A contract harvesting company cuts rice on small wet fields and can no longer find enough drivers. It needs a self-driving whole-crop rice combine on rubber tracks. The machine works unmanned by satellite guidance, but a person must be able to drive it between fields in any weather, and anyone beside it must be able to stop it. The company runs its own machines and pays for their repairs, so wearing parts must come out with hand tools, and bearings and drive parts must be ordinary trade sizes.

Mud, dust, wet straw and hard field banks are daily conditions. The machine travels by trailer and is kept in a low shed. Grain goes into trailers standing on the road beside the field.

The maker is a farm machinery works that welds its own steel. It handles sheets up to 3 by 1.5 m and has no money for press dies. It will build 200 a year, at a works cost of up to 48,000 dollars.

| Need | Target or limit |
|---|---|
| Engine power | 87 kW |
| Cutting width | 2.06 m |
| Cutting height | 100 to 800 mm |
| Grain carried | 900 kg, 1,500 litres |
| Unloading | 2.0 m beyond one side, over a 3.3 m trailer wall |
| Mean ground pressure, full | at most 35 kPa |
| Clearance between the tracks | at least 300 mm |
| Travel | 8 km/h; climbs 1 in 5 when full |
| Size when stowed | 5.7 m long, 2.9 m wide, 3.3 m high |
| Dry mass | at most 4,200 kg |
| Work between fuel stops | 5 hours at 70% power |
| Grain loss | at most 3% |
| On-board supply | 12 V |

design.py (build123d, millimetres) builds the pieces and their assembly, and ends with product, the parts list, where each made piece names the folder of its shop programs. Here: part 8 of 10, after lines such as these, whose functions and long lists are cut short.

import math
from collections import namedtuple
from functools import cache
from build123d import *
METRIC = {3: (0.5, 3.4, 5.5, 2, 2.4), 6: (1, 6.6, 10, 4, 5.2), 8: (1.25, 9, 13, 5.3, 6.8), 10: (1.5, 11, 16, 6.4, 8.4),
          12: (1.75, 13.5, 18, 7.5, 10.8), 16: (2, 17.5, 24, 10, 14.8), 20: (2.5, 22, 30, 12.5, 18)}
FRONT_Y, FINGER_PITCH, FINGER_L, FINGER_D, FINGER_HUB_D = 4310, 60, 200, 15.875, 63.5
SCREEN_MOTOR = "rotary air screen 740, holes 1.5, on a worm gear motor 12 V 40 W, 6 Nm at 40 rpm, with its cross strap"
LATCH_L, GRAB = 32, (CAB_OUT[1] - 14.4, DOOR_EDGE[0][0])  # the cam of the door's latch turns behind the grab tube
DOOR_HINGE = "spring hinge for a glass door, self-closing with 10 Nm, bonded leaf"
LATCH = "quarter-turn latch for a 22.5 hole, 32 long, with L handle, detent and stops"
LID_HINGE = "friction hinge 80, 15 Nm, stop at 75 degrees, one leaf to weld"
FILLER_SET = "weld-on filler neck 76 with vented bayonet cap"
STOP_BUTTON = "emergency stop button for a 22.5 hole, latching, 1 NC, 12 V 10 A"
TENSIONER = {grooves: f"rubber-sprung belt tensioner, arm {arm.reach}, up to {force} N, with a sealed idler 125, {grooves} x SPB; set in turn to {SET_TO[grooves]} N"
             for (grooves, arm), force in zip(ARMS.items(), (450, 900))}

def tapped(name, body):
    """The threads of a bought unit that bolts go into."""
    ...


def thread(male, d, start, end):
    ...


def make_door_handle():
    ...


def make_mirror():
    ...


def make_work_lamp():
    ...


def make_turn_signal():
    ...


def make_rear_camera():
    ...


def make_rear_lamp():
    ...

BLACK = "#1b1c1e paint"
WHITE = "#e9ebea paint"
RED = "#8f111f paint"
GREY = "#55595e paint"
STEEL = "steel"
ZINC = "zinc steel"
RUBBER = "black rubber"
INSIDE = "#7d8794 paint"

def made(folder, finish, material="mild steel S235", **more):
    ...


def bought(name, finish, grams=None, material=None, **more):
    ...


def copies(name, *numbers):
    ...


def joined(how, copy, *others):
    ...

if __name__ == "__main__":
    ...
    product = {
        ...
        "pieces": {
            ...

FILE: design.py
            "Crank axle": made("crank_axle", STEEL, "steel C45"),
            "Finger crank": made("finger_crank", STEEL, "steel C45"),
            "Crank web": made("crank_web", BLACK),
            "Crank holder": made("crank_holder", BLACK),
            "Finger hub": made("finger_hub", "black plastic", "acetal (POM)"),
            "Left flight": bought("screw flighting 480 x 280, pitch 400, 3 thick, right hand, 260 long", BLACK, 1900, "mild steel S235"),
            "Right flight": bought("screw flighting 480 x 280, pitch 400, 3 thick, left hand, 1100 long", BLACK, 8200, "mild steel S235"),
            "Auger finger": made("auger_finger", ZINC, "steel C45", threads=[thread(True, 12, (0, 0, FINGER_HUB_D / 2), (0, 0, FINGER_HUB_D / 2 - 14))]),
            "Finger guide": made("finger_guide", "black plastic", "acetal (POM)"),
            "Divider seat": made("divider_seat", BLACK),
            "Divider": made("divider", WHITE),
            "Divider flank": made("divider_flank", WHITE),
            "Reel arm": made("reel_arm", BLACK),
            "Arm tube": made("arm_tube", BLACK),
            "Reel cylinder": bought("hydraulic cylinder 28/18, stroke 290, 14 MPa, with check valve", BLACK, 2300, "structural steel S355"),
            "Reel cylinder rod": bought("hydraulic cylinder 28/18, stroke 290, 14 MPa, with check valve", "chrome", 1000, "steel C45"),
            "Reel shaft": made("reel_shaft", BLACK, "steel C45"),
            "Reel spider": made("reel_spider", BLACK),
            "Feathering spider": made("feathering_spider", BLACK),
            "Reel cam": made("reel_cam", "black plastic", "acetal (POM)"),
            "Tine bar": made("tine_bar", BLACK),
            "Tine": made("tine", BLACK, "spring steel"),
            "Bar bush": made("bar_bush", "black plastic", "acetal (POM)"),
            "Tine crank": made("tine_crank", BLACK),
            "Long stand-off": made("long_stand_off", BLACK),
            "Arm stand-off": made("arm_stand_off", BLACK),
            "Header drive cover": made("header_drive_cover", "#9a1424 plastic", "ASA"),
            "Reel drive cover": made("reel_drive_cover", "#9a1424 plastic", "ASA"),
            "Belt guard": made("belt_guard", BLACK),
            "Chain guard": made("chain_guard", BLACK),
            "Header cylinder": bought("hydraulic cylinder 50/32, stroke 400, 14 MPa, with check valve and position sensor", BLACK, 8000, "structural steel S355"),
            "Header cylinder rod": bought("hydraulic cylinder 50/32, stroke 400, 14 MPa, with check valve and position sensor", "chrome", 3500, "steel C45"),
            "Skirt rail": made("skirt_rail", BLACK),
            "Skirt bracket": made("skirt_bracket", BLACK),
            "Left skirt": made("left_skirt", RED),
            "Left door": made("left_door", WHITE),
            "Latch cup": made("latch_cup", WHITE),
            "Door handle": bought(LATCH, BLACK, 200, "zinc", threads=tapped("Door handle", make_door_handle())),
            "Latch body": bought(LATCH, BLACK, 55, "zinc", threads=[{"male": True, "d": 22, "pitch": 1, "from": [0, 0, 0], "to": [0, 0, -LATCH_L]}]),
            "Latch cam": made("latch_cam", ZINC),
            "Lid hinge": bought(LID_HINGE, ZINC, 150, "mild steel S235"),
            "Lid leaf": bought(LID_HINGE, ZINC, 85, "mild steel S235"),
            "Left panel": made("left_panel", WHITE),
            "Louvre panel": made("louvre_panel", WHITE),
            "Nose cover": made("nose_cover", "#e9ebea plastic", "ASA"),
            "Pulley hood": made("pulley_hood", BLACK),
            "Nose stay": made("nose_stay", INSIDE),
            "Lamp post": made("lamp_post", BLACK),
            "Lamp bracket": made("lamp_bracket", BLACK),
            "Mirror": bought("rear-view mirror 240 x 110 on a stalk, M8", BLACK, 520, "PP", threads=tapped("Mirror", make_mirror())),
            "Work lamp": bought("work lamp, LED, 12 V 18 W, M8", BLACK, 650, "aluminium A380", threads=tapped("Work lamp", make_work_lamp())),
            "Turn signal": bought("turn signal on a stalk, LED, 12 V 3 W, M8", "#e08a1a plastic", 260, "PC", threads=tapped("Turn signal", make_turn_signal())),
            "Fuel tank wall": made("fuel_tank_wall", WHITE),
            "Fuel tank body": made("fuel_tank_body", WHITE),
            "Fuel tank strap": made("fuel_tank_strap", BLACK),
            "Filler neck": bought(FILLER_SET, WHITE, 520, "mild steel S235"),
            "Filler cap": bought(FILLER_SET, BLACK, 300, "PA6-GF30"),
            "Oil tank wall": made("oil_tank_wall", WHITE),
            "Oil tank rear": made("oil_tank_rear", WHITE),
            "Oil tank front": made("oil_tank_front", WHITE),
            "Sight gauge": bought("oil level gauge, 350 between its bolts", "#6b6f6a plastic", 170, "PA6"),
            "Straw hood": made("straw_hood", RED),
            "Right cover": made("right_cover", WHITE),
            "Right eaves": made("right_eaves", WHITE),
            "Right skirt": made("right_skirt", RED),
            "Engine door": made("engine_door", RED),
            "Screen ring": made("screen_ring", RED),
            "Round screen": bought(SCREEN_MOTOR, "#3c3d3c paint", 3450, "mild steel S235"),
            "Screen motor": bought(SCREEN_MOTOR, BLACK, 3200, "mild steel S235"),
            "Small screen": bought("perforated steel sheet, holes 1.5, cut to shape", "#3c3d3c paint", 620, "mild steel S235"),
            "Suction arm": made("suction_arm", GREY),
            "Short stand-off": made("short_stand_off", BLACK),
            "Leg": made("leg", BLACK),
            "Floor rail": made("floor_rail", BLACK),
            "Roof rail": made("roof_rail", BLACK),
            "Cab cross tube": made("cab_cross_tube", BLACK),
            "Short pillar": made("short_pillar", BLACK),
            "Long pillar": made("long_pillar", BLACK),
            "Dash tube": made("dash_tube", BLACK),
            "Screen pillar": made("screen_pillar", BLACK),
            "Cab floor": made("cab_floor", BLACK),
            "Exhaust pipe": made("exhaust_pipe", BLACK),
            "Step hanger": made("step_hanger", BLACK),
            "Step": made("step", BLACK),
            "Grab tube": made("grab_tube", BLACK),
            "Cab right wall": made("cab_right_wall", BLACK),
            "Cab back": made("cab_back", BLACK),
            "Cab left wall": made("cab_left_wall", BLACK),
            "Roof stay": made("roof_stay", BLACK),
            "Cab roof": made("cab_roof", "#6e1226 plastic", "ASA"),
            "Windscreen": bought("toughened glass 5 mm, 820 x 975", "clear", 10000, "glass"),
            "Rear window": bought("toughened glass 5 mm, 665 x 430", "clear", 3550, "glass"),
            "Left window": bought("toughened glass 5 mm, left of the cab", "clear", 12500, "glass"),
            "Quarter window": bought("toughened glass 5 mm, 550 x 1160", "clear", 7900, "glass"),
            "Corner window": bought("toughened glass 5 mm, ahead of the door", "clear", 1750, "glass"),
            "Cab door": bought("toughened glass 5 mm, frameless door with edge seal", "clear", 10500, "glass"),
            "Door hinge": bought(DOOR_HINGE, BLACK, 130, "zinc"),
            "Door leaf": bought(DOOR_HINGE, BLACK, 100, "zinc"),
            "Air cleaner": bought("air cleaner with cyclone pre-cleaner, 270 across", BLACK, 5200, "PP"),
            "Seat": bought("suspension seat with belt and presence switch", "#202124 plastic", 16000, "foam"),
            "Steering column": bought("steering column with wheel and angle sensor, 12 V", BLACK, 4500, "PA6-GF30"),
            "Lever console": bought("lever console: speed lever, header and unloader switches, key switch", BLACK, 6000, "ABS"),
            "Terminal": bought("guidance terminal, 12 inch, CAN, 12 V 15 W", BLACK, 1900, "PC-ABS"),
            "Antenna bar": made("antenna_bar", GREY),
            "Antenna": bought("GNSS antenna, multi-band, 150 across, 5 V", "#f2f2f0 plastic", 480, "ASA"),
            "Tray": made("tray", BLACK),
            "Battery": bought("lead-acid battery 12 V 100 Ah, with hold-down feet", "#26272b plastic", 25000, "PP"),
            "Fuse box": bought("fuse box 12 V 100 A, with isolator, starter stud, 10 fuses, the stop relay and two CAN relays", "#26272b plastic", 900, "PBT-GF30"),
            "Valve block": bought("valve block: three 4/3 solenoid valves 12 V 2.5 A, relief at 14 MPa, flow regulators of 13, 4.4 and 1.7 l/min both ways", GREY, 14000, "cast iron"),
            "Fuel filter": bought("fuel filter and water separator on a foot", "#9a9da0 paint", 1500, "aluminium A380"),
            "Controller base": made("controller_base", "aluminium", "aluminium 5052-H32"),
            "Board spacer": bought("spacer 3.4 x 7 x 8", "#e8e4d8 plastic", 0.27, "PA6"),
            "Controller board": made("controller_board", "green", "FR4"),
            "Controller cover": made("controller_cover", BLACK),
            "Grommet": bought("grommet for a 70 hole, 62 inside", RUBBER, 16, "rubber EPDM"),
            "Guidance computer": bought("guidance computer: RTK receiver, inertial sensor, 4G, CAN, 12 V 12 W", "#3a3d42 paint", 1300, "aluminium A380"),
            "Rear camera": bought("camera, IP67, 12 V 2 W, M8", BLACK, 190, "aluminium A380", threads=tapped("Rear camera", make_rear_camera())),
            "Rear lamp": bought("round work lamp 110, LED, 12 V 18 W, M8", "#cfd3cf plastic", 420, "aluminium A380", threads=tapped("Rear lamp", make_rear_lamp())),
            "Level switch": bought("grain level switch, capacitive, 5 V", BLACK, 130, "PBT-GF30"),
            "Stop button": bought(STOP_BUTTON, "#a5121f plastic", 70, "PA6", threads=[{"male": True, "d": 22, "pitch": 1, "from": [0, 0, 0], "to": [0, 0, -18]}]),
            "Button nut": bought("ring nut M22x1", ZINC, 19, "zinc", threads=[{"male": False, "d": 22, "pitch": 1, "from": [0, 0, 0], "to": [0, 0, 8]}]),
            "Tensioner": bought(TENSIONER[1], "#2a4f8f paint", 700, "mild steel S235"),
            "Belt idler": bought(TENSIONER[1], ZINC, 850, "mild steel S235"),
            "Wide tensioner": bought(TENSIONER[4], "#2a4f8f paint", 1950, "mild steel S235"),
            "Wide belt idler": bought(TENSIONER[4], ZINC, 2500, "mild steel S235"),
            "Short belt post": made("short_belt_post", INSIDE),
            "Middle belt post": made("middle_belt_post", BLACK),
            "Long belt post": made("long_belt_post", INSIDE),
            "Header belt post": made("header_belt_post", BLACK),
            "Bolt M3x16": bought("ISO4017 M3x16", ZINC),
            "Bolt M8x16": bought("ISO4017 M8x16", ZINC),
            "Bolt M8x20": bought("ISO4017 M8x20", ZINC),
            "Bolt M8x25": bought("ISO4017 M8x25", ZINC),
            "Bolt M8x50": bought("hexagon flange bolt EN 1665 M8x50", ZINC, 25, "bolt steel 23MnB4", threads=[thread(True, 8, (0, 0, -28), (0, 0, -50))]),
            "Bolt M10x20": bought("ISO4017 M10x20", ZINC),
            "Bolt M10x30": bought("ISO4017 M10x30", ZINC),
            "Bolt M10x40": bought("ISO4017 M10x40", ZINC),
            "Bolt M10x65": bought("ISO4017 M10x65", ZINC),
            "Bolt M10x90": bought("ISO4017 M10x90", ZINC),
            "Bolt M10x110": bought("ISO4017 M10x110", ZINC),
            "Bolt M12x20": bought("ISO4017 M12x20", ZINC),
            "Bolt M12x30": bought("ISO4017 M12x30", ZINC),
            "Bolt M12x45": bought("ISO4017 M12x45", ZINC),
            "Bolt M16x60": bought("ISO4017 M16x60", ZINC),
            "Bolt M16x120": bought("ISO4017 M16x120", ZINC),
            "Bolt M20x20": bought("ISO4017 M20x20", ZINC),
            "Shoulder screw 16x10": bought("shoulder screw ISO 7379 16x10, M12", "blackened steel", 68, "bolt steel 23MnB4", threads=[thread(True, 12, (0, 0, -10), (0, 0, -28))]),
            "Shoulder screw 16x20": bought("shoulder screw ISO 7379 16x20, M12", "blackened steel", 83, "bolt steel 23MnB4", threads=[thread(True, 12, (0, 0, -20), (0, 0, -38))]),
            "Shoulder screw 16x40": bought("shoulder screw ISO 7379 16x40, M12", "blackened steel", 113, "bolt steel 23MnB4", threads=[thread(True, 12, (0, 0, -40), (0, 0, -58))]),
            "Weld bush M8": bought("round weld nut M8, 14 x 12", STEEL, 10, "mild steel S235", threads=[thread(False, 8, (0, 0, 0), (0, 0, 12))]),
            "Weld bush M10": bought("round weld nut M10, 16 x 15", STEEL, 14, "mild steel S235", threads=[thread(False, 10, (0, 0, 0), (0, 0, 15))]),
            "Weld bush M12": bought("round weld nut M12, 18 x 18", STEEL, 20, "mild steel S235", threads=[thread(False, 12, (0, 0, 0), (0, 0, 18))]),
            "Nut M8": bought("ISO7040 M8", ZINC),
            "Nut M10": bought("ISO7040 M10", ZINC),
            "Nut M12": bought("ISO7040 M12", ZINC),
            "Nut M16": bought("ISO7040 M16", ZINC),
            "Weld nut M8": bought("flange weld nut ISO 21670 M8", STEEL, 9, "mild steel S235", threads=[thread(False, 8, (0, 0, 0), (0, 0, METRIC[8][4]))]),
            "Weld nut M10": bought("flange weld nut ISO 21670 M10", STEEL, 15, "mild steel S235", threads=[thread(False, 10, (0, 0, 0), (0, 0, METRIC[10][4]))]),
            "Weld nut M12": bought("flange weld nut ISO 21670 M12", STEEL, 23, "mild steel S235", threads=[thread(False, 12, (0, 0, 0), (0, 0, METRIC[12][4]))]),
            "Weld nut M20": bought("flange weld nut ISO 21670 M20", STEEL, 90, "mild steel S235", threads=[thread(False, 20, (0, 0, 0), (0, 0, METRIC[20][4]))]),
        },
        "bodies": {
            "frame": [],
            "left roller 1": ["Bearing inner-1", "Bearing inner-2", "Roller axle-1", "Track roller-1", "Track roller-2", "Axle nut-1", "Axle nut-2"],
            "left roller 2": ["Bearing inner-3", "Bearing inner-4", "Roller axle-2", "Track roller-3", "Track roller-4", "Axle nut-3", "Axle nut-4"],
            "left roller 3": ["Bearing inner-5", "Bearing inner-6", "Roller axle-3", "Track roller-5", "Track roller-6", "Axle nut-5", "Axle nut-6"],
            "left roller 4": ["Bearing inner-7", "Bearing inner-8", "Roller axle-4", "Track roller-7", "Track roller-8", "Axle nut-7", "Axle nut-8"],
            "left roller 5": ["Bearing inner-9", "Bearing inner-10", "Roller axle-5", "Track roller-9", "Track roller-10", "Axle nut-9", "Axle nut-10"],
            "left roller 6": ["Bearing inner-11", "Bearing inner-12", "Roller axle-6", "Track roller-11", "Track roller-12", "Axle nut-11", "Axle nut-12"],
            "left carrier": ["Bearing inner-13", "Bearing inner-14", "Roller axle-7", "Track roller-13", "Track roller-14", "Axle nut-13", "Axle nut-14"],
            "left idler": ["Bearing inner-15", "Bearing inner-16", "Roller axle-8", "Idler wheel-1", "Idler wheel-2", "Axle nut-15", "Axle nut-16"],
            "right roller 1": ["Bearing inner-17", "Bearing inner-18", "Roller axle-9", "Track roller-15", "Track roller-16", "Axle nut-17", "Axle nut-18"],
            "right roller 2": ["Bearing inner-19", "Bearing inner-20", "Roller axle-10", "Track roller-17", "Track roller-18", "Axle nut-19", "Axle nut-20"],
            "right roller 3": ["Bearing inner-21", "Bearing inner-22", "Roller axle-11", "Track roller-19", "Track roller-20", "Axle nut-21", "Axle nut-22"],
            "right roller 4": ["Bearing inner-23", "Bearing inner-24", "Roller axle-12", "Track roller-21", "Track roller-22", "Axle nut-23", "Axle nut-24"],
            "right roller 5": ["Bearing inner-25", "Bearing inner-26", "Roller axle-13", "Track roller-23", "Track roller-24", "Axle nut-25", "Axle nut-26"],
            "right roller 6": ["Bearing inner-27", "Bearing inner-28", "Roller axle-14", "Track roller-25", "Track roller-26", "Axle nut-27", "Axle nut-28"],
            "right carrier": ["Bearing inner-29", "Bearing inner-30", "Roller axle-15", "Track roller-27", "Track roller-28", "Axle nut-29", "Axle nut-30"],
            "right idler": ["Bearing inner-31", "Bearing inner-32", "Roller axle-16", "Idler wheel-3", "Idler wheel-4", "Axle nut-31", "Axle nut-32"],
            "left sprocket": ["Drive sprocket-1", "Drive axle-1", *copies("Bolt M12x45", *range(1, 9))],
            "right sprocket": ["Drive sprocket-2", "Drive axle-2", *copies("Bolt M12x45", *range(9, 17))],
            "input": ["Transmission input-1", "Wide pulley-1", "Key-4", "Set screw-31"],
            "engine": ["Flywheel-1", "Unloader clutch-1", "Work clutch-1", "Engine pulley-1", *copies("Key", 1, 2, 3), "Heavy insert-3", "Set screw-30"],
            "chopper": ["Triple pulley-1", "Spring pin-2", "Bearing insert-5", "Bearing insert-6", "Set screw-5", "Set screw-6", "Short cross shaft-1",
                *copies("Chopper disc", *range(1, 7)), *copies("Chopper blade", *range(1, 13)), *copies("Bolt M12x20", *range(1, 13))],
            "counter shaft": ["Small pulley-1", "Triple pulley-2", "Chopper drive pulley-1", "Work pulley-1", "Spring pin-3", "Spring pin-5", "Key-5", "Key-7", "Set screw-34", "Set screw-32",
                "Counter shaft-1"],
            "fan": ["Small pulley-2", "Small pulley-3", "Spring pin-4", "Spring pin-7", "Bearing insert-9", "Bearing insert-10", "Set screw-9", "Set screw-10",
                "Fan spider-1", "Fan spider-2", *copies("Fan blade", *range(1, 6)), "Long cross shaft-3"],
            "grain auger": ["Small pulley-4", "Large pulley-1", *copies("Spring pin", 8, 9, 30), "Bearing insert-7", "Set screw-7", "Bevel socket-1",
                "Long cross shaft-1", "Auger flighting-1"],
            "tailings auger": ["Small pulley-5", "Small pulley-6", *copies("Spring pin", 10, 11, 32), "Bearing insert-8", "Set screw-8", "Bevel socket-3",
                "Long cross shaft-2", "Auger flighting-2"],
            "feeder shaft": ["Header clutch-1", "Triple pulley-3", "Weld-on hub-1", "Weld-on hub-2", *copies("Spring pin", 6, 13, 19), "Bearing insert-1",
                "Bearing insert-2", "Set screw-1", "Set screw-2", "Feeder shaft-1", "Small sprocket-1", "Small sprocket-2", "Sprocket tube-1"],
            "cross auger": ["Small pulley-7", *copies("Weld-on hub", 5, 7, 13), *copies("Spring pin", 15, 22, 24), "Flange bearing-18", "Bearing insert-19",
                "Set screw-19", "Large sprocket-1", "Cross auger shaft-1", "Cross auger drum-1", *copies("Cross auger disc", *range(1, 5)), "Drum ring-1",
                "Left flight-1", "Right flight-1", *copies("Finger guide", *range(1, 9)), "Bar bush-11", *copies("Bolt M8x16", *range(146, 166)),
                "Bolt M10x30-31", "Bolt M10x30-32", *copies("Weld bush M8", *range(17, 33)), "Weld nut M10-21", "Weld nut M10-22"],
            "reel countershaft": ["Small pulley-8", "Large pulley-3", "Spring pin-16", "Spring pin-17", *copies("Bearing insert", 20, 21, 24, 25),
                *copies("Set screw", 20, 21, 24, 25), "Reel shaft-2"],
            "jack shaft": ["Medium pulley-1", "Weld-on hub-6", "Weld-on hub-8", *copies("Spring pin", 14, 23, 25), "Bearing insert-22", "Bearing insert-23",
                "Set screw-22", "Set screw-23", "Small sprocket-3", "Knife crank-1", "Pitman ball-1", "Jack shaft-1", "Bolt M12x45-21"],
            "unloader shaft": ["Unloader pulley-1", "Spring pin-1", "Spring pin-34", "Bearing insert-13", "Set screw-13", "Bevel socket-5", "Unloader shaft-1"],
            "sieve crank": ["Large pulley-2", *copies("Spring pin", 12, 42, 43), "Bearing insert-3", "Bearing insert-4", "Set screw-3", "Set screw-4",
                "Eccentric bearing inner-1", "Eccentric bearing inner-2", "Eccentric-1", "Eccentric-2", "Short cross shaft-2"],
            "reel": ["Large pulley-4", "Weld-on hub-9", "Weld-on hub-10", *copies("Spring pin", 18, 26, 27), "Bearing insert-26", "Bearing insert-27",
                "Set screw-26", "Set screw-27", "Reel shaft-1", "Reel spider-1", "Reel spider-2", *copies("Bar bush", *range(1, 11))],
            "feeder drum": ["Weld-on hub-3", "Weld-on hub-4", "Spring pin-20", "Spring pin-21", "Bearing insert-16", "Bearing insert-17", "Set screw-16",
                "Set screw-17", "Drum shaft-1", "Feeder drum-1", "Drum disc-1", "Drum disc-2"],
            "slew pinion": ["Weld-on hub-11", "Spring pin-28", "Slew motor shaft-1", "Slew pinion-1"],
            "grain lift": ["Spring pin-31", "Bearing insert-11", "Set screw-11", "Bevel socket-2", "Auger flighting-3", "Grain lift shaft-1",
                "Lift flighting-1", "Thrower-1", "Thrower-2"],
            "tailings lift": ["Spring pin-33", "Bearing insert-12", "Set screw-12", "Bevel socket-4", "Tailings lift shaft-1", "Lift flighting-2", "Thrower-3",
                "Thrower-4"],
            "floor screw": ["Spring pin-35", "Spring pin-36", "Bearing insert-14", "Set screw-14", "Bevel socket-6", "Bevel socket-7", "Auger flighting-4",
                "Auger flighting-5", "Floor screw shaft-1"],
            "column screw": ["Spring pin-37", "Spring pin-39", "Bevel socket-8", "Bevel socket-10", "Column screw shaft-1", "Column flighting-1"],
            "elbow screw": ["Spring pin-38", "Spring pin-40", "Bevel socket-9", "Bevel socket-11", "Stub shaft-1", "Elbow flighting-1"],
            "boom screw": ["Spring pin-41", "Bearing insert-15", "Set screw-15", "Bevel socket-12", "Stub shaft-2", "Stub shaft-3", "Boom screw shaft-1",
                *copies("Boom core plug", *range(1, 5)), "Boom flighting-1"],
            "rotor": ["Key-6", "Heavy insert-1", "Heavy insert-2", *copies("Set screw", 28, 29, 33), "Rotor shaft-1", *copies("Core plug", *range(1, 5)),
                "Rotor journal-1", "Rotor journal-2", *copies("Rotor disc", *range(1, 5)), *copies("Tooth bar", *range(1, 7)), "Rotor nose-1", "Nose disc-1",
                "Nose flight-1", "Nose flight-2", "Rotor coupling-1"],
            "tine bar 1": ["Spring pin-44", "Spring pin-45", "Tine bar-1", *copies("Tine", *range(1, 15)), "Tine crank-1",
                *copies("Bolt M8x50", *range(4, 18)), "Shoulder screw 16x10-5", *copies("Nut M8", *range(29, 43))],
            "tine bar 2": ["Spring pin-46", "Spring pin-47", "Tine bar-2", *copies("Tine", *range(15, 29)), "Tine crank-2",
                *copies("Bolt M8x50", *range(18, 32)), "Shoulder screw 16x10-6", *copies("Nut M8", *range(43, 57))],
            "tine bar 3": ["Spring pin-48", "Spring pin-49", "Tine bar-3", *copies("Tine", *range(29, 43)), "Tine crank-3",
                *copies("Bolt M8x50", *range(32, 46)), "Shoulder screw 16x10-7", *copies("Nut M8", *range(57, 71))],
            "tine bar 4": ["Spring pin-50", "Spring pin-51", "Tine bar-4", *copies("Tine", *range(43, 57)), "Tine crank-4",
                *copies("Bolt M8x50", *range(46, 60)), "Shoulder screw 16x10-8", *copies("Nut M8", *range(71, 85))],
            "tine bar 5": ["Spring pin-52", "Spring pin-53", "Tine bar-5", *copies("Tine", *range(57, 71)), "Tine crank-5",
                *copies("Bolt M8x50", *range(60, 74)), "Shoulder screw 16x10-9", *copies("Nut M8", *range(85, 99))],
            "column": ["Spring pin-54", "Spring pin-55", "Bevel box-5", "Elbow shell-1", "Elbow cap-2", "Tube flange-5",
                *copies("Keeper spacer", *range(4, 8)), "Slew gear-1", "Upper column-1", "Cylinder collar-1", "Hose arm-1", "Pivot ring-1", "Pivot flange-1",
                "Collar keeper-1", "Collar keeper-2", "Cylinder lug-1", "Cylinder lug-2", "Cylinder pin-1", "Bolt M10x20-9", "Bolt M10x20-10",
                *copies("Bolt M10x65", *range(6, 10))],
            "boom": ["Spring pin-56", "Spring pin-57", "Flange bearing-15", "Bevel box-6", "Hatch shell-2", "Elbow cap-3", "Elbow hatch-2", "Tube flange-6",
                "Tube flange-7", "Pivot sleeve-1", "Boom tube-1", "Boom band-1", "Boom band-2", "Boom cheek-1", "Boom cheek-2", "Boom sleeve-1",
                "Fork plate-1", "Spout hood-1", "Spout back-1", "Spout end-1", "Spout sleeve-1", "Sleeve band-1", "Elbow stub-1", "Cylinder lug-3",
                "Cylinder lug-4", "Cylinder pin-2", "Bolt M8x16-168", "Bolt M8x16-169", "Bolt M8x20-5", "Bolt M8x20-6", *copies("Bolt M8x25", *range(9, 17)),
                "Bolt M10x20-11", "Bolt M10x20-12", "Bolt M10x30-25", "Bolt M10x30-26", *copies("Nut M8", *range(13, 21)),
                *copies("Weld nut M8", 38, 39, 114, 115), "Weld nut M10-19", "Weld nut M10-20"],
            "header": ["Weld-on hub-12", *copies("Spring pin", 29, *range(60, 64)), *copies("Flange bearing", 16, 17, *range(19, 24)), "Bearing insert-18",
                "Set screw-18", "Header belt-1", "First reel belt-1", "Tapped pad-5", "Tapped pad-6", "Stub shaft-4", "Cylinder lug-7", "Cylinder lug-8",
                "Cylinder pin-4", "Feeder side-1", "Feeder side-2", "Feeder doubler-1", "Feeder doubler-2", "Pivot boss-1", "Pivot boss-2", "Feeder floor-1",
                "Feeder apron-1", "Feeder lid-1", "Slat chain-1", "Header pan-1", "Header beam-1", "Header beam-2", "Header cheek-1", "Header cheek-2",
                "Knife beam-1", "Header end-1", "Header end-2", "Header rib-1", "Cutter bar-1", *copies("Knife guard", *range(1, 14)),
                *copies("Knife clip", *range(1, 6)), "Rocker bracket-1", "Auger chain-1", "Crank axle-1", "Finger crank-1", "Crank web-1", "Crank web-2",
                "Crank holder-1", *copies("Divider seat", *range(1, 5)), "Divider-1", "Divider-2", "Divider flank-1", "Divider flank-2",
                *copies("Long stand-off", *range(1, 6)), "Header drive cover-1", "Belt guard-1", "Chain guard-1", "Short stand-off-5", "Short stand-off-6",
                "Tensioner-5", "Wide tensioner-6", "Header belt post-3", "Middle belt post-4", *copies("Bolt M8x16", *range(139, 143)),
                *copies("Bolt M8x20", 9, 10, 11), *copies("Bolt M10x20", 21, 22, 23, 24, 34, 35),
                *copies("Bolt M10x30", 27, 28, 29, 30, *range(33, 43), *range(51, 67)), *copies("Bolt M10x40", *range(3, 13)), "Bolt M10x90-5",
                "Bolt M10x110-8", *copies("Bolt M12x30", *range(15, 23)), "Shoulder screw 16x20-1", "Shoulder screw 16x40-1", "Shoulder screw 16x40-2",
                *copies("Nut M10", 5, 6, 7, 8, *range(11, 37)), *copies("Weld nut M10", *range(23, 31), 33, 34, 35, 36),
                *copies("Weld nut M12", *range(9, 17))],
            "reel arms": [*copies("Flange bearing", *range(24, 28)), "Second reel belt-1", "Reel arm-1", "Reel arm-2", "Arm tube-1", "Reel cam-1",
                *copies("Keeper spacer", *range(8, 12)), "Arm stand-off-1", "Arm stand-off-2", "Reel drive cover-1", "Tensioner-6", "Middle belt post-5", "Bolt M8x20-12",
                "Bolt M8x20-13", *copies("Bolt M10x30", *range(43, 47)), "Bolt M10x40-1", "Bolt M10x40-2", "Bolt M10x90-6", "Bolt M10x110-1", "Bolt M10x110-2",
                "Shoulder screw 16x40-3", "Shoulder screw 16x40-4", "Nut M10-9", "Nut M10-10"],
            "sieve": ["Tapped pad-3", "Tapped pad-4", "Sieve side-1", "Sieve side-2", "Grain pan-1", "Chaffer-1", "Grain sieve-1", "Return pan-1",
                "Tailings pan-1", "Eccentric ring-1", "Eccentric ring-2", "Eccentric bearing outer-1", "Eccentric bearing outer-2", "Shoulder screw 16x10-3",
                "Shoulder screw 16x10-4"],
            "left hanger": ["Sieve hanger-1", "Bronze bush-1", "Bronze bush-2"],
            "right hanger": ["Sieve hanger-2", "Bronze bush-3", "Bronze bush-4"],
            "boom barrel": ["Boom cylinder-1"],
            "boom rod": ["Boom cylinder rod-1"],
            "knife": ["Knife back-1", *copies("Knife section", *range(1, 27)), *copies("Knife rivet", *range(1, 53))],
            "knife rocker": ["Bronze bush-5", "Bronze bush-6", "Knife roller-1", "Knife rocker-1", "Pitman ball-2", "Bolt M12x45-22", "Shoulder screw 16x10-10"],
            "pitman": ["Pitman-1"],
            "left reel barrel": ["Reel cylinder-1"],
            "right reel barrel": ["Reel cylinder-2"],
            "left reel rod": ["Reel cylinder rod-1"],
            "right reel rod": ["Reel cylinder rod-2"],
            "feathering spider": ["Feathering spider-1"],
            "header barrel": ["Header cylinder-1"],
            "header rod": ["Header cylinder rod-1"],
            "door": ["Latch body-2", "Cab door-1", "Door leaf-1", "Door leaf-2", "Button nut-3"],
            "unloader belt idler": ["Wide belt idler-3"],
            "chopper belt idler": ["Wide belt idler-4"],
            "fan belt idler": ["Belt idler-1"],
            "feeder belt idler": ["Wide belt idler-5"],
            "grain belt idler": ["Belt idler-2"],
            "tailings belt idler": ["Belt idler-3"],
            "sieve belt idler": ["Belt idler-4"],
            "header belt idler": ["Wide belt idler-6"],
            "first reel belt idler": ["Belt idler-5"],
            "second reel belt idler": ["Belt idler-6"],
            "travel belt idler": ["Wide belt idler-1"],
            "work belt idler": ["Wide belt idler-2"],
            "finger 1": ["Finger hub-1", "Auger finger-1"],
            "finger 2": ["Finger hub-2", "Auger finger-2"],
            "finger 3": ["Finger hub-3", "Auger finger-3"],
            "finger 4": ["Finger hub-4", "Auger finger-4"],
            "finger 5": ["Finger hub-5", "Auger finger-5"],
            "finger 6": ["Finger hub-6", "Auger finger-6"],
            "finger 7": ["Finger hub-7", "Auger finger-7"],
            "finger 8": ["Finger hub-8", "Auger finger-8"],
            "door latch": ["Door handle-2", "Latch cam-2", "Bolt M8x16-82"],
            "left door": ["Left door-1", "Latch cup-1", "Latch body-1", *copies("Lid leaf", 1, 2, 3), "Stop button-1", "Button nut-1", "Button nut-2"],
            "left door latch": ["Door handle-1", "Latch cam-1", "Bolt M8x16-81"],
            "screen": ["Round screen-1"],
        },
        "joins": [
            *joined("weld", "Track frame cheek-1", "Track frame top-1", "Tension lug-1", *copies("Roller boss", *range(1, 8))),
            *joined("weld", "Track frame top-1", "Track frame cheek-2"),
            *joined("weld", "Tension lug-1", "Track frame cheek-2"),
            *joined("weld", "Roller boss-1", "Track frame cheek-2"),
            *joined("weld", "Roller boss-2", "Track frame cheek-2"),
            *joined("weld", "Roller boss-3", "Track frame cheek-2"),
            *joined("weld", "Roller boss-4", "Track frame cheek-2"),
            *joined("weld", "Roller boss-5", "Track frame cheek-2"),
            *joined("weld", "Roller boss-6", "Track frame cheek-2"),
            *joined("weld", "Roller boss-7", "Track frame cheek-2"),
            *joined("weld", "Track frame cheek-3", "Track frame top-2", "Tension lug-2", *copies("Roller boss", *range(9, 16))),
            *joined("weld", "Track frame top-2", "Track frame cheek-4"),
            *joined("weld", "Tension lug-2", "Track frame cheek-4"),
            *joined("weld", "Roller boss-9", "Track frame cheek-4"),
            *joined("weld", "Roller boss-10", "Track frame cheek-4"),
            *joined("weld", "Roller boss-11", "Track frame cheek-4"),
            *joined("weld", "Roller boss-12", "Track frame cheek-4"),
            *joined("weld", "Roller boss-13", "Track frame cheek-4"),
            *joined("weld", "Roller boss-14", "Track frame cheek-4"),
            *joined("weld", "Roller boss-15", "Track frame cheek-4"),
            *joined("weld", "Side rail-1", *copies("Weld bush M10", 3, 4, 5, 6, *range(11, 17)), *copies("Cross beam", *range(1, 6))),
            *joined("weld", "Cross beam-1", *copies("Weld bush M12", 5, 6, 9), "Weld bush M10-7", "Side rail-2", "Outrigger-1", "Keel-1", "Keel-2", "Tray-1"),
            *joined("weld", "Cross beam-2", "Weld bush M10-8", "Side rail-2", "Keel-1", "Keel-2", "Tray-1"),
            *joined("weld", "Cross beam-3", *copies("Weld bush M12", 7, 8, 10, 11, 13), "Weld bush M10-9", "Side rail-2", "Keel-1", "Keel-2", "Bearing post-1"),
            *joined("weld", "Cross beam-4", "Weld bush M10-10", "Weld bush M12-1", "Weld bush M12-3", "Side rail-2", "Keel-1", "Keel-2", "Gearbox post-1",
                "Bearing post-1"),
            *joined("weld", "Cross beam-5", *copies("Weld bush M12", 2, 4, 12, 14), "Side rail-2", "Keel-1", "Keel-2", "Transmission mount-1",
                "Cylinder lug-5", "Cylinder lug-6"),
            *joined("weld", "Side rail-2", *copies("Weld bush M10", 1, 2, 17, 18, 19), "Outrigger-2"),
            *joined("weld", "Outrigger-1", "Bumper-1", "Rear deck-1"),
            *joined("weld", "Outrigger-2", "Bumper-1", "Rear deck-1"),
            *joined("weld", "Bumper-1", "Rear deck-1"),
            *joined("weld", "Rear deck-1", "Column post-1"),
            *joined("weld", "Keel-1", "Transmission mount-1", "Frame pad-1", "Frame pad-3"),
            *joined("weld", "Keel-2", "Transmission mount-1", "Frame pad-2", "Frame pad-4"),
            *joined("weld", "Frame pad-1", "Bolster-1"),
            *joined("weld", "Frame pad-2", "Bolster-1"),
            *joined("weld", "Frame pad-3", "Bolster-2"),
            *joined("weld", "Frame pad-4", "Bolster-2"),
            *joined("weld", "Bolster-1", *copies("Track frame cheek", *range(1, 5))),
            *joined("weld", "Bolster-2", *copies("Track frame cheek", *range(1, 5))),
            *joined("weld", "Column post-1", "Frame pad-5"),
            *joined("weld", "Idler fork-1", "Fork web-1", "Roller boss-8", "Fork spacer-1", "Fork spacer-2"),
            *joined("weld", "Fork web-1", "Idler fork-2"),
            *joined("weld", "Roller boss-8", "Idler fork-2"),
            *joined("weld", "Fork spacer-1", "Idler fork-2"),
            *joined("weld", "Fork spacer-2", "Idler fork-2"),
            *joined("weld", "Idler fork-3", "Fork web-2", "Roller boss-16", "Fork spacer-3", "Fork spacer-4"),
            *joined("weld", "Fork web-2", "Idler fork-4"),
            *joined("weld", "Roller boss-16", "Idler fork-4"),
            *joined("weld", "Fork spacer-3", "Idler fork-4"),
            *joined("weld", "Fork spacer-4", "Idler fork-4"),
            *joined("weld", "Left wall-1", *copies("Weld nut M8", 1, 2, *range(17, 34), 44, 45, 46, *range(103, 109), 119),
                *copies("Weld nut M10", 1, 2, 5, 6, 7, 8), "Wall doubler-1", "Sieve baffle-1", "Auger trough-1", "Auger trough-2", "Fan scroll-1",
                "Inlet ramp-1", "Comb ledge-1", "Tapped pad-1", "Rear plate-1", "Front plate-1", "Gearbox shelf-1", *copies("Short belt post", 1, 2, 3),
                "Middle belt post-2", "Middle belt post-3", "Coil anchor-2"),
            *joined("weld", "Auger trough-1", "Right wall-1"),
            *joined("weld", "Auger trough-2", "Right wall-1"),
            *joined("weld", "Fan scroll-1", "Right wall-1"),
            *joined("weld", "Inlet ramp-1", "Right wall-1", *copies("Weld nut M8", 116, 117, 118)),
            *joined("weld", "Right wall-1", *copies("Weld nut M8", *range(3, 9), 13, 14, 15, 16, 34, 35, 36, 37, 120), "Weld nut M10-3", "Weld nut M10-4",
                "Wall doubler-2", "Sieve baffle-2", "Comb ledge-2", "Tapped pad-2", "Rear plate-1", "Front plate-1", "Gearbox shelf-1"),
            *joined("weld", "Gearbox shelf-1", "Nose stay-1", "Nose stay-2", "Front plate-1", *copies("Weld nut M12", *range(1, 9))),
            *joined("weld", "Long cross shaft-3", "Fan spider-1", "Fan spider-2"),
            *joined("weld", "Fan spider-1", *copies("Fan blade", *range(1, 6))),
            *joined("weld", "Fan spider-2", *copies("Fan blade", *range(1, 6))),
            *joined("weld", "Fan strap-1", "Weld nut M10-9", "Weld nut M10-10"),
            *joined("weld", "Fan strap-2", "Weld nut M10-11", "Weld nut M10-12"),
            *joined("weld", "Long cross shaft-1", "Auger flighting-1"),
            *joined("weld", "Long cross shaft-2", "Auger flighting-2"),
            *joined("weld", "Sieve side-1", "Grain pan-1", "Chaffer-1", "Grain sieve-1", "Return pan-1", "Tailings pan-1", "Eccentric ring-1", "Tapped pad-3"),
            *joined("weld", "Grain pan-1", "Sieve side-2"),
            *joined("weld", "Chaffer-1", "Sieve side-2"),
            *joined("weld", "Grain sieve-1", "Sieve side-2"),
            *joined("weld", "Return pan-1", "Sieve side-2"),
            *joined("weld", "Tailings pan-1", "Sieve side-2"),
            *joined("weld", "Sieve side-2", "Eccentric ring-2", "Tapped pad-4"),
            *joined("weld", "Short cross shaft-1", *copies("Chopper disc", *range(1, 7))),
            *joined("weld", "Concave rail-1", *copies("Concave grate", *range(1, 7))),
            *joined("weld", "Concave grate-1", "Concave grate-2", "Concave rail-2"),
            *joined("weld", "Concave grate-2", "Concave grate-3", "Concave rail-2"),
            *joined("weld", "Concave grate-3", "Concave grate-4", "Concave rail-2"),
            *joined("weld", "Concave grate-4", "Concave grate-5", "Concave rail-2"),
            *joined("weld", "Concave grate-5", "Concave grate-6", "Concave rail-2"),
            *joined("weld", "Concave grate-6", "Concave rail-2"),
            *joined("weld", "Rotor shaft-1", *copies("Rotor disc", *range(1, 5)), "Core plug-1", "Core plug-3"),
            *joined("weld", "Rotor disc-1", *copies("Tooth bar", *range(1, 7))),
            *joined("weld", "Rotor disc-2", *copies("Tooth bar", *range(1, 7))),
            *joined("weld", "Rotor disc-3", *copies("Tooth bar", *range(1, 7))),
            *joined("weld", "Rotor disc-4", *copies("Tooth bar", *range(1, 7)), "Rotor nose-1"),
            *joined("weld", "Rotor nose-1", "Nose disc-1", "Nose flight-1", "Nose flight-2"),
            *joined("weld", "Boot floor-1", "Boot side-1", "Boot side-2"),
            *joined("weld", "Boot side-1", "Boot side-2", "Boot lid-1"),
            *joined("weld", "Boot side-2", "Boot lid-1"),
            *joined("weld", "Boot lid-1", "Grain lift tube-1"),
            *joined("weld", "Grain lift tube-1", "Boot lid-3"),
            *joined("weld", "Boot lid-3", "Boot side-5", "Boot side-6"),
            *joined("weld", "Boot side-5", "Boot side-6", "Boot ring-1"),
            *joined("weld", "Boot side-6", "Boot ring-1"),
            *joined("weld", "Grain lift shaft-1", "Lift flighting-1", "Thrower-1", "Thrower-2", "Auger flighting-3"),
            *joined("weld", "Boot floor-3", "Weld nut M10-13", "Weld nut M10-14"),
            *joined("weld", "Boot floor-2", "Boot side-3", "Boot side-4"),
            *joined("weld", "Boot side-3", "Boot side-4", "Boot lid-2"),
            *joined("weld", "Boot side-4", "Boot lid-2"),
            *joined("weld", "Boot lid-2", "Tailings lift tube-1"),
            *joined("weld", "Tailings lift tube-1", "Boot lid-4"),
            *joined("weld", "Boot lid-4", "Boot side-7", "Boot side-8"),
            *joined("weld", "Boot side-7", "Boot side-8", "Boot ring-2"),
            *joined("weld", "Boot side-8", "Boot ring-2"),
            *joined("weld", "Tailings lift shaft-1", "Lift flighting-2", "Thrower-3", "Thrower-4"),
            *joined("weld", "Boot floor-4", "Weld nut M10-15", "Weld nut M10-16"),
            *joined("weld", "Rotor cover-1", "Cover end-1", "Cover end-2", *copies("Weld nut M8", *range(93, 101))),
            *joined("weld", "Cover end-1", "Camera bracket-1"),
            *joined("weld", "Cover end-2", "Weld nut M10-31", "Weld nut M10-32"),
            *joined("weld", "Feeder floor-1", "Feeder side-1", "Feeder side-2"),
            *joined("weld", "Feeder side-1", *copies("Weld nut M12", *range(9, 13)), "Feeder doubler-1", "Feeder lid-1"),
            *joined("weld", "Feeder side-2", *copies("Weld nut M12", *range(13, 17)), "Feeder doubler-2", "Feeder lid-1", "Header belt post-3",
                "Long stand-off-4", "Long stand-off-5"),
            *joined("weld", "Feeder drum-1", "Drum disc-1", "Drum disc-2"),
            *joined("weld", "Drum disc-1", "Weld-on hub-3"),
            *joined("weld", "Drum disc-2", "Weld-on hub-4"),
            *joined("weld", "Small sprocket-1", "Weld-on hub-1", "Sprocket tube-1"),
            *joined("weld", "Small sprocket-2", "Weld-on hub-2", "Sprocket tube-1"),
            *joined("weld", "Tank hopper-1", "Tank rear-1", "Tank front-1", "Tank left wall-1", "Tank right wall-1"),
            *joined("weld", "Tank rear-1", "Tank left wall-1", "Tank right wall-1", "Leg foot-7", "Leg foot-8", "Leg-5", "Weld nut M20-2"),
            *joined("weld", "Tank front-1", "Weld nut M8-67", "Weld nut M8-68", "Weld nut M10-17", "Weld nut M10-18", "Tank left wall-1", "Tank right wall-1",
                "Tank turret-1", "Leg foot-9", "Leg foot-10", "Leg-6"),
            *joined("weld", "Tank left wall-1", *copies("Weld nut M8", *range(9, 13)), "Tank turret-1"),
            *joined("weld", "Tank right wall-1", "Tank left wall-1", "Tank turret-1", *copies("Weld nut M8", 40, 41, 42, 43, 49, 50, 51)),
            *joined("weld", "Leg-5", "Leg foot-1"),
            *joined("weld", "Leg-6", "Leg foot-2"),
            *joined("weld", "Floor screw shaft-1", "Auger flighting-4", "Auger flighting-5"),
            *joined("weld", "Tube flange-1", "Column foot-1"),
            *joined("weld", "Column foot-1", "Elbow cap-1"),
            *joined("weld", "Elbow cap-1", "Hatch shell-1"),
            *joined("weld", "Hatch shell-1", "Tube flange-2", "Floor neck-1", "Weld nut M8-112", "Weld nut M8-113"),
            *joined("weld", "Tube flange-3", "Lower column-1"),
            *joined("weld", "Lower column-1", "Tube flange-4"),
            *joined("weld", "Tube flange-4", "Slew housing-1"),
            *joined("weld", "Slew housing-1", "Motor deck-1"),
            *joined("weld", "Column screw shaft-1", "Column flighting-1"),
            *joined("weld", "Cradle post-1", "Cradle-1"),
            *joined("weld", "Upper column-1", "Slew gear-1", "Cylinder collar-1", "Tube flange-5"),
            *joined("weld", "Cylinder collar-1", "Cylinder lug-1", "Cylinder lug-2"),
            *joined("weld", "Tube flange-5", "Elbow shell-1"),
            *joined("weld", "Elbow shell-1", "Elbow cap-2", "Hose arm-1", "Pivot ring-1"),
            *joined("weld", "Stub shaft-1", "Elbow flighting-1"),
            *joined("weld", "Hatch shell-2", "Elbow cap-3", "Tube flange-6", "Pivot sleeve-1", "Weld nut M8-114", "Weld nut M8-115"),
            *joined("weld", "Elbow cap-3", "Elbow stub-1"),
            *joined("weld", "Boom screw shaft-1", "Boom flighting-1", "Boom core plug-1", "Boom core plug-3"),
            *joined("weld", "Boom tube-1", "Boom band-1", "Boom band-2", "Tube flange-7", "Spout back-1"),
            *joined("weld", "Boom cheek-1", "Fork plate-1", "Boom sleeve-1"),
            *joined("weld", "Boom cheek-2", "Fork plate-1", "Boom sleeve-1"),
            *joined("weld", "Fork plate-1", "Cylinder lug-3", "Cylinder lug-4"),
            *joined("weld", "Spout back-1", "Weld nut M8-38", "Spout hood-1"),
            *joined("weld", "Spout hood-1", "Spout end-1"),
            *joined("weld", "Spout end-1", "Weld nut M8-39", "Weld nut M10-19", "Weld nut M10-20"),
            *joined("weld", "Slew pinion-1", "Weld-on hub-11"),
            *joined("weld", "Cab cross tube-6", "Cab cross tube-1", "Dash tube-2", "Short pillar-1", "Cab left wall-1", "Header belt post-2"),
            *joined("weld", "Cab cross tube-1", "Cab cross tube-7", "Leg-1", "Leg-3", "Cab floor-1", "Exhaust pipe-1"),
            *joined("weld", "Dash tube-2", "Cab cross tube-7", "Leg-2", "Leg-4", "Cab floor-1", "Long pillar-1", "Long pillar-2"),
            *joined("weld", "Cab cross tube-7", "Leg-3", "Short pillar-2"),
            *joined("weld", "Leg-1", "Leg foot-3"),
            *joined("weld", "Leg-2", "Leg foot-4", "Cab cross tube-2", "Cab floor-1", "Header belt post-1"),
            *joined("weld", "Leg-3", "Leg foot-5", "Short stand-off-1", "Short stand-off-2"),
            *joined("weld", "Leg-4", "Leg foot-6", "Floor rail-2", "Long pillar-2", "Short stand-off-3", "Short stand-off-4"),
            *joined("weld", "Floor rail-1", "Cab cross tube-2", "Cab cross tube-3", "Long pillar-1", "Long pillar-3", "Cab left wall-1"),
            *joined("weld", "Floor rail-2", "Cab cross tube-2", "Cab cross tube-3", "Long pillar-2", "Long pillar-4", "Cab left wall-1", "Cab right wall-1",
                "Step hanger-1", "Step hanger-2"),
            *joined("weld", "Cab cross tube-2", "Cab floor-1"),
            *joined("weld", "Cab cross tube-3", "Cab floor-1", "Cab left wall-1"),
            *joined("weld", "Cab floor-1", *copies("Weld nut M8", *range(55, 67)), "Cab back-1"),
            *joined("weld", "Short pillar-1", "Weld bush M8-11", "Weld bush M8-12", "Roof rail-1", "Cab cross tube-4", "Cab back-1", "Cab left wall-1"),
            *joined("weld", "Short pillar-2", "Roof rail-2", "Cab cross tube-4", "Cab back-1"),
            *joined("weld", "Long pillar-1", "Roof rail-1", "Cab left wall-1"),
            *joined("weld", "Long pillar-2", "Roof rail-2", "Cab right wall-1"),
            *joined("weld", "Long pillar-3", "Dash tube-1", "Roof rail-1", "Cab left wall-1"),
            *joined("weld", "Long pillar-4", *copies("Weld bush M8", *range(7, 11)), "Dash tube-1", "Roof rail-2", "Cab left wall-1"),
            *joined("weld", "Dash tube-1", "Screen pillar-1", "Screen pillar-2", "Cab left wall-1"),
            *joined("weld", "Screen pillar-1", "Roof rail-1", "Cab left wall-1"),
            *joined("weld", "Screen pillar-2", "Roof rail-2"),
            *joined("weld", "Roof rail-1", "Weld bush M8-13", "Weld bush M8-14", "Cab cross tube-4", "Cab cross tube-5", "Cab back-1", "Roof stay-1",
                "Roof stay-3"),
            *joined("weld", "Roof rail-2", "Cab cross tube-4", "Cab cross tube-5", "Cab back-1", "Roof stay-2", "Roof stay-4"),
            *joined("weld", "Cab cross tube-4", "Cab back-1"),
            *joined("weld", "Cab back-1", "Cab left wall-1"),
            *joined("weld", "Step hanger-1", "Step-1"),
            *joined("weld", "Step hanger-2", "Step-1"),
            *joined("weld", "Antenna bar-1", "Weld bush M8-15", "Weld bush M8-16"),
            *joined("weld", "Header pan-1", "Header beam-2", "Header cheek-1", "Header cheek-2", "Knife beam-1", "Header end-1", "Header end-2",
                "Header rib-1", "Cutter bar-1"),
            *joined("weld", "Header beam-1", "Header cheek-1", "Header cheek-2", "Header end-1", "Header end-2", "Header rib-1", "Cylinder lug-7",
                "Cylinder lug-8"),
            *joined("weld", "Header beam-2", "Header cheek-1", "Header cheek-2", "Header end-1", "Header end-2", "Header rib-1"),
            *joined("weld", "Knife beam-1", "Header end-1", "Header end-2"),
            *joined("weld", "Header end-1", "Weld nut M10-25", "Weld nut M10-26", "Tapped pad-5", "Cutter bar-1", "Divider seat-1"),
            *joined("weld", "Header end-2", *copies("Weld nut M10", 23, 24, 27, 28, 29, 30), "Tapped pad-6", "Cutter bar-1", "Rocker bracket-1",
                "Divider seat-2", *copies("Long stand-off", 1, 2, 3), "Middle belt post-4", "Short stand-off-5", "Short stand-off-6"),
            *joined("weld", "Cross auger drum-1", *copies("Cross auger disc", 1, 2, 3), "Left flight-1", "Right flight-1", "Drum ring-1",
                *copies("Weld bush M8", *range(17, 33))),
            *joined("weld", "Cross auger disc-1", "Weld-on hub-5"),
            *joined("weld", "Large sprocket-1", "Weld-on hub-7"),
            *joined("weld", "Small sprocket-3", "Weld-on hub-6"),
            *joined("weld", "Knife crank-1", "Weld-on hub-8"),
            *joined("weld", "Arm tube-1", "Reel arm-1", "Reel arm-2"),
            *joined("weld", "Reel arm-2", "Arm stand-off-1", "Arm stand-off-2", "Middle belt post-5"),
            *joined("weld", "Reel spider-1", "Weld-on hub-9"),
            *joined("weld", "Reel spider-2", "Weld-on hub-10"),

            *joined("weld", "Divider seat-3", "Divider-1", "Divider flank-1", "Weld nut M10-33", "Weld nut M10-34"),
            *joined("weld", "Divider-1", "Divider flank-1"),
            *joined("weld", "Divider seat-4", "Divider-2", "Divider flank-2", "Weld nut M10-35", "Weld nut M10-36"),
            *joined("weld", "Divider-2", "Divider flank-2"),
            *joined("weld", "Fuel tank body-1", "Fuel tank wall-1", *copies("Tapped pad", *range(7, 11)), "Oil tank rear-1", "Fuel tank strap-1"),
            *joined("weld", "Fuel tank wall-1", "Oil tank rear-1", "Oil tank front-1"),
            *joined("weld", "Oil tank rear-1", "Oil tank wall-1", "Oil tank front-1", "Weld nut M8-47", "Weld nut M8-48"),
            *joined("weld", "Oil tank wall-1", "Oil tank front-1"),
            *joined("weld", "Skirt rail-1", *copies("Weld bush M8", *range(1, 7)), *copies("Skirt bracket", 1, 2, 3), "Lamp post-1"),
            *joined("weld", "Lamp post-1", "Lamp bracket-1"),
            *joined("weld", "Left door-1", "Latch cup-1", *copies("Lid leaf", 1, 2, 3)),
            *joined("weld", "Right skirt-1", *copies("Weld nut M8", 52, 53, 54)),
            *joined("weld", "Right cover-1", "Right eaves-1"),
            *joined("weld", "Engine door-1", "Screen ring-1", "Small screen-1", "Suction arm-1"),
            *joined("weld", "Screen ring-1", "Suction arm-1"),
            *joined("weld", "Filler neck-1", "Fuel tank body-1"),
            *joined("weld", "Leg web-1", "Track frame cheek-1", "Track frame cheek-2", "Track frame top-1"),
            *joined("weld", "Leg web-2", "Track frame cheek-1", "Track frame cheek-2", "Track frame top-1"),
            *joined("weld", "Leg web-3", "Track frame cheek-3", "Track frame cheek-4", "Track frame top-2"),
            *joined("weld", "Leg web-4", "Track frame cheek-3", "Track frame cheek-4", "Track frame top-2"),
            *joined("weld", "Engine stand-1", "Cross beam-4", "Cross beam-5", "Coil anchor-1", "Middle belt post-1"),
            *joined("weld", "Auger hood-1", "Auger trough-1", "Right wall-1"),
            *joined("weld", "Auger hood-2", "Auger trough-2", "Right wall-1"),
            *joined("weld", "Funnel plate-1", "Left wall-1", "Inlet ramp-1"),
            *joined("weld", "Inlet liner-1", "Inlet ramp-1", "Left wall-1"),
            *joined("weld", "Funnel plate-2", "Right wall-1", "Inlet ramp-1"),
            *joined("weld", "Inlet liner-2", "Inlet ramp-1", "Right wall-1"),
            *joined("weld", "Wall doubler-1", "Long belt post-1"),
            *joined("weld", "Rub bar-1", *copies("Concave grate", *range(1, 7))),
            *joined("weld", "Rub bar-2", *copies("Concave grate", *range(1, 7))),
            *joined("weld", "Rub bar-3", *copies("Concave grate", *range(1, 7))),
            *joined("weld", "Rub bar-4", *copies("Concave grate", *range(1, 7))),
            *joined("weld", "Rub bar-5", *copies("Concave grate", *range(1, 7))),
            *joined("weld", "Rub bar-6", *copies("Concave grate", *range(1, 7))),
            *joined("weld", "Rub bar-7", *copies("Concave grate", *range(1, 7))),
            *joined("weld", "Rub bar-8", *copies("Concave grate", *range(1, 7))),
            *joined("weld", "Rotor journal-1", "Core plug-1", "Core plug-2"),
            *joined("weld", "Rotor journal-2", "Core plug-3", "Core plug-4"),
            *joined("weld", "Nose disc-1", "Rotor journal-2"),
            *joined("weld", "Feeder apron-1", "Feeder side-1", "Feeder side-2"),
            *joined("weld", "Pivot boss-1", "Feeder side-1", "Feeder doubler-1"),
            *joined("weld", "Pivot boss-2", "Feeder side-2", "Feeder doubler-2"),
            *joined("weld", "Screw cover-1", "Tank rear-1", "Tank front-1"),
            *joined("weld", "Pivot ring-1", "Pivot flange-1"),
            *joined("weld", "Boom sleeve-1", "Boom tube-1"),
            *joined("weld", "Stub shaft-2", "Boom core plug-1", "Boom core plug-2"),
            *joined("weld", "Stub shaft-3", "Boom core plug-3", "Boom core plug-4"),
            *joined("weld", "Cradle gusset-1", "Cradle-1", "Cradle post-1"),
            *joined("weld", "Cross auger disc-2", "Weld-on hub-13"),
            *joined("weld", "Crank axle-1", "Crank web-1"),
            *joined("weld", "Stub shaft-4", "Crank web-2"),
            *joined("weld", "Crank holder-1", "Weld-on hub-12"),
            *joined("weld", "Step-2", "Step hanger-1", "Step hanger-2"),
            *joined("weld", "Grab tube-1", "Floor rail-2", "Roof rail-2"),
            *joined("weld", "Cross auger disc-4", "Weld nut M10-21", "Weld nut M10-22"),
            *joined("weld", "Oil tank front-1", "Weld nut M20-1"),
            *joined("weld", "Cover vane-1", *copies("Weld nut M8", 69, 70, 71)),
            *joined("weld", "Cover vane-2", *copies("Weld nut M8", 72, 73, 74)),
            *joined("weld", "Cover vane-3", *copies("Weld nut M8", 75, 76, 77)),
            *joined("weld", "Cover vane-4", *copies("Weld nut M8", 78, 79, 80)),
            *joined("weld", "Cover vane-5", *copies("Weld nut M8", 81, 82, 83)),
            *joined("weld", "Cover vane-6", *copies("Weld nut M8", 84, 85, 86)),
            *joined("weld", "Cover vane-7", *copies("Weld nut M8", 87, 88, 89)),
            *joined("weld", "Cover vane-8", *copies("Weld nut M8", 90, 91, 92)),
            *joined("weld", "Screen motor-1", "Weld nut M8-101", "Weld nut M8-102"),
            *joined("weld", "Cab left wall-1", *copies("Weld nut M8", 109, 110, 111)),
            *joined("weld", "Rear plate-1", "Weld nut M10-37", "Weld nut M12-17", "Weld nut M12-18"),
            *joined("weld", "Front plate-1", "Weld nut M12-19", "Weld nut M12-20"),
            *joined("glue", "Windscreen-1", "Screen pillar-1", "Screen pillar-2"),
            *joined("glue", "Left window-1", "Long pillar-1", "Long pillar-3", "Short pillar-1"),
            *joined("glue", "Cab door-1", "Door leaf-1", "Door leaf-2"),
            *joined("press", "Roller boss-1", "Mud seal-1", "Mud seal-2", "Bearing outer-1", "Bearing outer-2"),
            *joined("press", "Roller boss-2", "Mud seal-3", "Mud seal-4", "Bearing outer-3", "Bearing outer-4"),
            *joined("press", "Roller boss-3", "Mud seal-5", "Mud seal-6", "Bearing outer-5", "Bearing outer-6"),
            *joined("press", "Roller boss-4", "Mud seal-7", "Mud seal-8", "Bearing outer-7", "Bearing outer-8"),
            *joined("press", "Roller boss-5", "Mud seal-9", "Mud seal-10", "Bearing outer-9", "Bearing outer-10"),
            *joined("press", "Roller boss-6", "Mud seal-11", "Mud seal-12", "Bearing outer-11", "Bearing outer-12"),
            *joined("press", "Roller boss-7", "Mud seal-13", "Mud seal-14", "Bearing outer-13", "Bearing outer-14"),
            *joined("press", "Roller boss-8", "Mud seal-15", "Mud seal-16", "Bearing outer-15", "Bearing outer-16"),
            *joined("press", "Roller boss-9", "Mud seal-17", "Mud seal-18", "Bearing outer-17", "Bearing outer-18"),
            *joined("press", "Roller boss-10", "Mud seal-19", "Mud seal-20", "Bearing outer-19", "Bearing outer-20"),
            *joined("press", "Roller boss-11", "Mud seal-21", "Mud seal-22", "Bearing outer-21", "Bearing outer-22"),
            *joined("press", "Roller boss-12", "Mud seal-23", "Mud seal-24", "Bearing outer-23", "Bearing outer-24"),
            *joined("press", "Roller boss-13", "Mud seal-25", "Mud seal-26", "Bearing outer-25", "Bearing outer-26"),
            *joined("press", "Roller boss-14", "Mud seal-27", "Mud seal-28", "Bearing outer-27", "Bearing outer-28"),
            *joined("press", "Roller boss-15", "Mud seal-29", "Mud seal-30", "Bearing outer-29", "Bearing outer-30"),
            *joined("press", "Roller boss-16", "Mud seal-31", "Mud seal-32", "Bearing outer-31", "Bearing outer-32"),
            *joined("press", "Sieve hanger-1", "Bronze bush-1", "Bronze bush-2"),
            *joined("press", "Sieve hanger-2", "Bronze bush-3", "Bronze bush-4"),
            *joined("press", "Finger crank-1", "Spring pin-62", "Spring pin-63"),
            *joined("press", "Knife rocker-1", "Bronze bush-5", "Bronze bush-6"),
            *joined("press", "Roller axle-1", "Bearing inner-1", "Bearing inner-2"),
            *joined("press", "Roller axle-2", "Bearing inner-3", "Bearing inner-4"),
            *joined("press", "Roller axle-3", "Bearing inner-5", "Bearing inner-6"),
            *joined("press", "Roller axle-4", "Bearing inner-7", "Bearing inner-8"),
            *joined("press", "Roller axle-5", "Bearing inner-9", "Bearing inner-10"),
            *joined("press", "Roller axle-6", "Bearing inner-11", "Bearing inner-12"),
            *joined("press", "Roller axle-7", "Bearing inner-13", "Bearing inner-14"),
            *joined("press", "Roller axle-8", "Bearing inner-15", "Bearing inner-16"),
            *joined("press", "Roller axle-9", "Bearing inner-17", "Bearing inner-18"),
            *joined("press", "Roller axle-10", "Bearing inner-19", "Bearing inner-20"),
            *joined("press", "Roller axle-11", "Bearing inner-21", "Bearing inner-22"),
            *joined("press", "Roller axle-12", "Bearing inner-23", "Bearing inner-24"),
            *joined("press", "Roller axle-13", "Bearing inner-25", "Bearing inner-26"),
            *joined("press", "Roller axle-14", "Bearing inner-27", "Bearing inner-28"),
            *joined("press", "Roller axle-15", "Bearing inner-29", "Bearing inner-30"),
            *joined("press", "Roller axle-16", "Bearing inner-31", "Bearing inner-32"),
            *joined("press", "Eccentric ring-1", "Eccentric bearing outer-1"),
            *joined("press", "Eccentric ring-2", "Eccentric bearing outer-2"),
            *joined("press", "Eccentric-1", "Eccentric bearing inner-1"),
            *joined("press", "Eccentric-2", "Eccentric bearing inner-2"),
            *joined("press", "Slew housing-1", "Slew bush-1"),
            *joined("snap", "Reel spider-1", *copies("Bar bush", *range(1, 6))),
            *joined("snap", "Reel spider-2", *copies("Bar bush", *range(6, 11))),
            *joined("glue", "Rear window-1", "Cab back-1"),
            *joined("glue", "Quarter window-1", "Short pillar-2"),
            *joined("glue", "Corner window-1", "Screen pillar-2"),
            *joined("press", "Counter shaft-1", "Spring pin-3", "Spring pin-5"),
            *joined("press", "Feeder shaft-1", *copies("Spring pin", 6, 13, 19)),
            *joined("press", "Long cross shaft-3", "Spring pin-4", "Spring pin-7"),
            *joined("press", "Long cross shaft-1", *copies("Spring pin", 8, 9, 30)),
            *joined("press", "Long cross shaft-2", *copies("Spring pin", 10, 11, 32)),
            *joined("press", "Short cross shaft-2", *copies("Spring pin", 12, 42, 43)),
            *joined("press", "Short cross shaft-1", "Spring pin-2"),
            *joined("press", "Unloader shaft-1", "Spring pin-1", "Spring pin-34"),
            *joined("press", "Drum shaft-1", "Spring pin-20", "Spring pin-21"),
            *joined("press", "Jack shaft-1", *copies("Spring pin", 14, 23, 25)),
            *joined("press", "Cross auger shaft-1", *copies("Spring pin", 15, 22, 24)),
            *joined("press", "Reel shaft-2", "Spring pin-16", "Spring pin-17"),
            *joined("press", "Reel shaft-1", *copies("Spring pin", 18, 26, 27)),
            *joined("press", "Grain lift shaft-1", "Spring pin-31"),
            *joined("press", "Tailings lift shaft-1", "Spring pin-33"),
            *joined("press", "Floor screw shaft-1", "Spring pin-35", "Spring pin-36"),
            *joined("press", "Column screw shaft-1", "Spring pin-37", "Spring pin-39"),
            *joined("press", "Stub shaft-1", "Spring pin-38", "Spring pin-40"),
            *joined("press", "Slew motor shaft-1", "Spring pin-28"),
            *joined("press", "Cylinder pin-1", "Spring pin-54", "Spring pin-55"),
            *joined("press", "Cylinder pin-2", "Spring pin-56", "Spring pin-57"),
            *joined("press", "Cylinder pin-3", "Spring pin-58", "Spring pin-59"),
            *joined("press", "Cylinder pin-4", "Spring pin-60", "Spring pin-61"),
            *joined("press", "Tine bar-1", "Spring pin-44", "Spring pin-45"),
            *joined("press", "Tine bar-2", "Spring pin-46", "Spring pin-47"),
            *joined("press", "Tine bar-3", "Spring pin-48", "Spring pin-49"),
            *joined("press", "Tine bar-4", "Spring pin-50", "Spring pin-51"),
            *joined("press", "Tine bar-5", "Spring pin-52", "Spring pin-53"),
            *joined("glue", "Tank window-1", "Tank front-1"),
            *joined("press", "Spring pin-41", "Stub shaft-2"),
            *joined("snap", "Cross auger disc-3", "Bar bush-11"),
            *joined("press", "Spring pin-29", "Crank axle-1"),
        ],
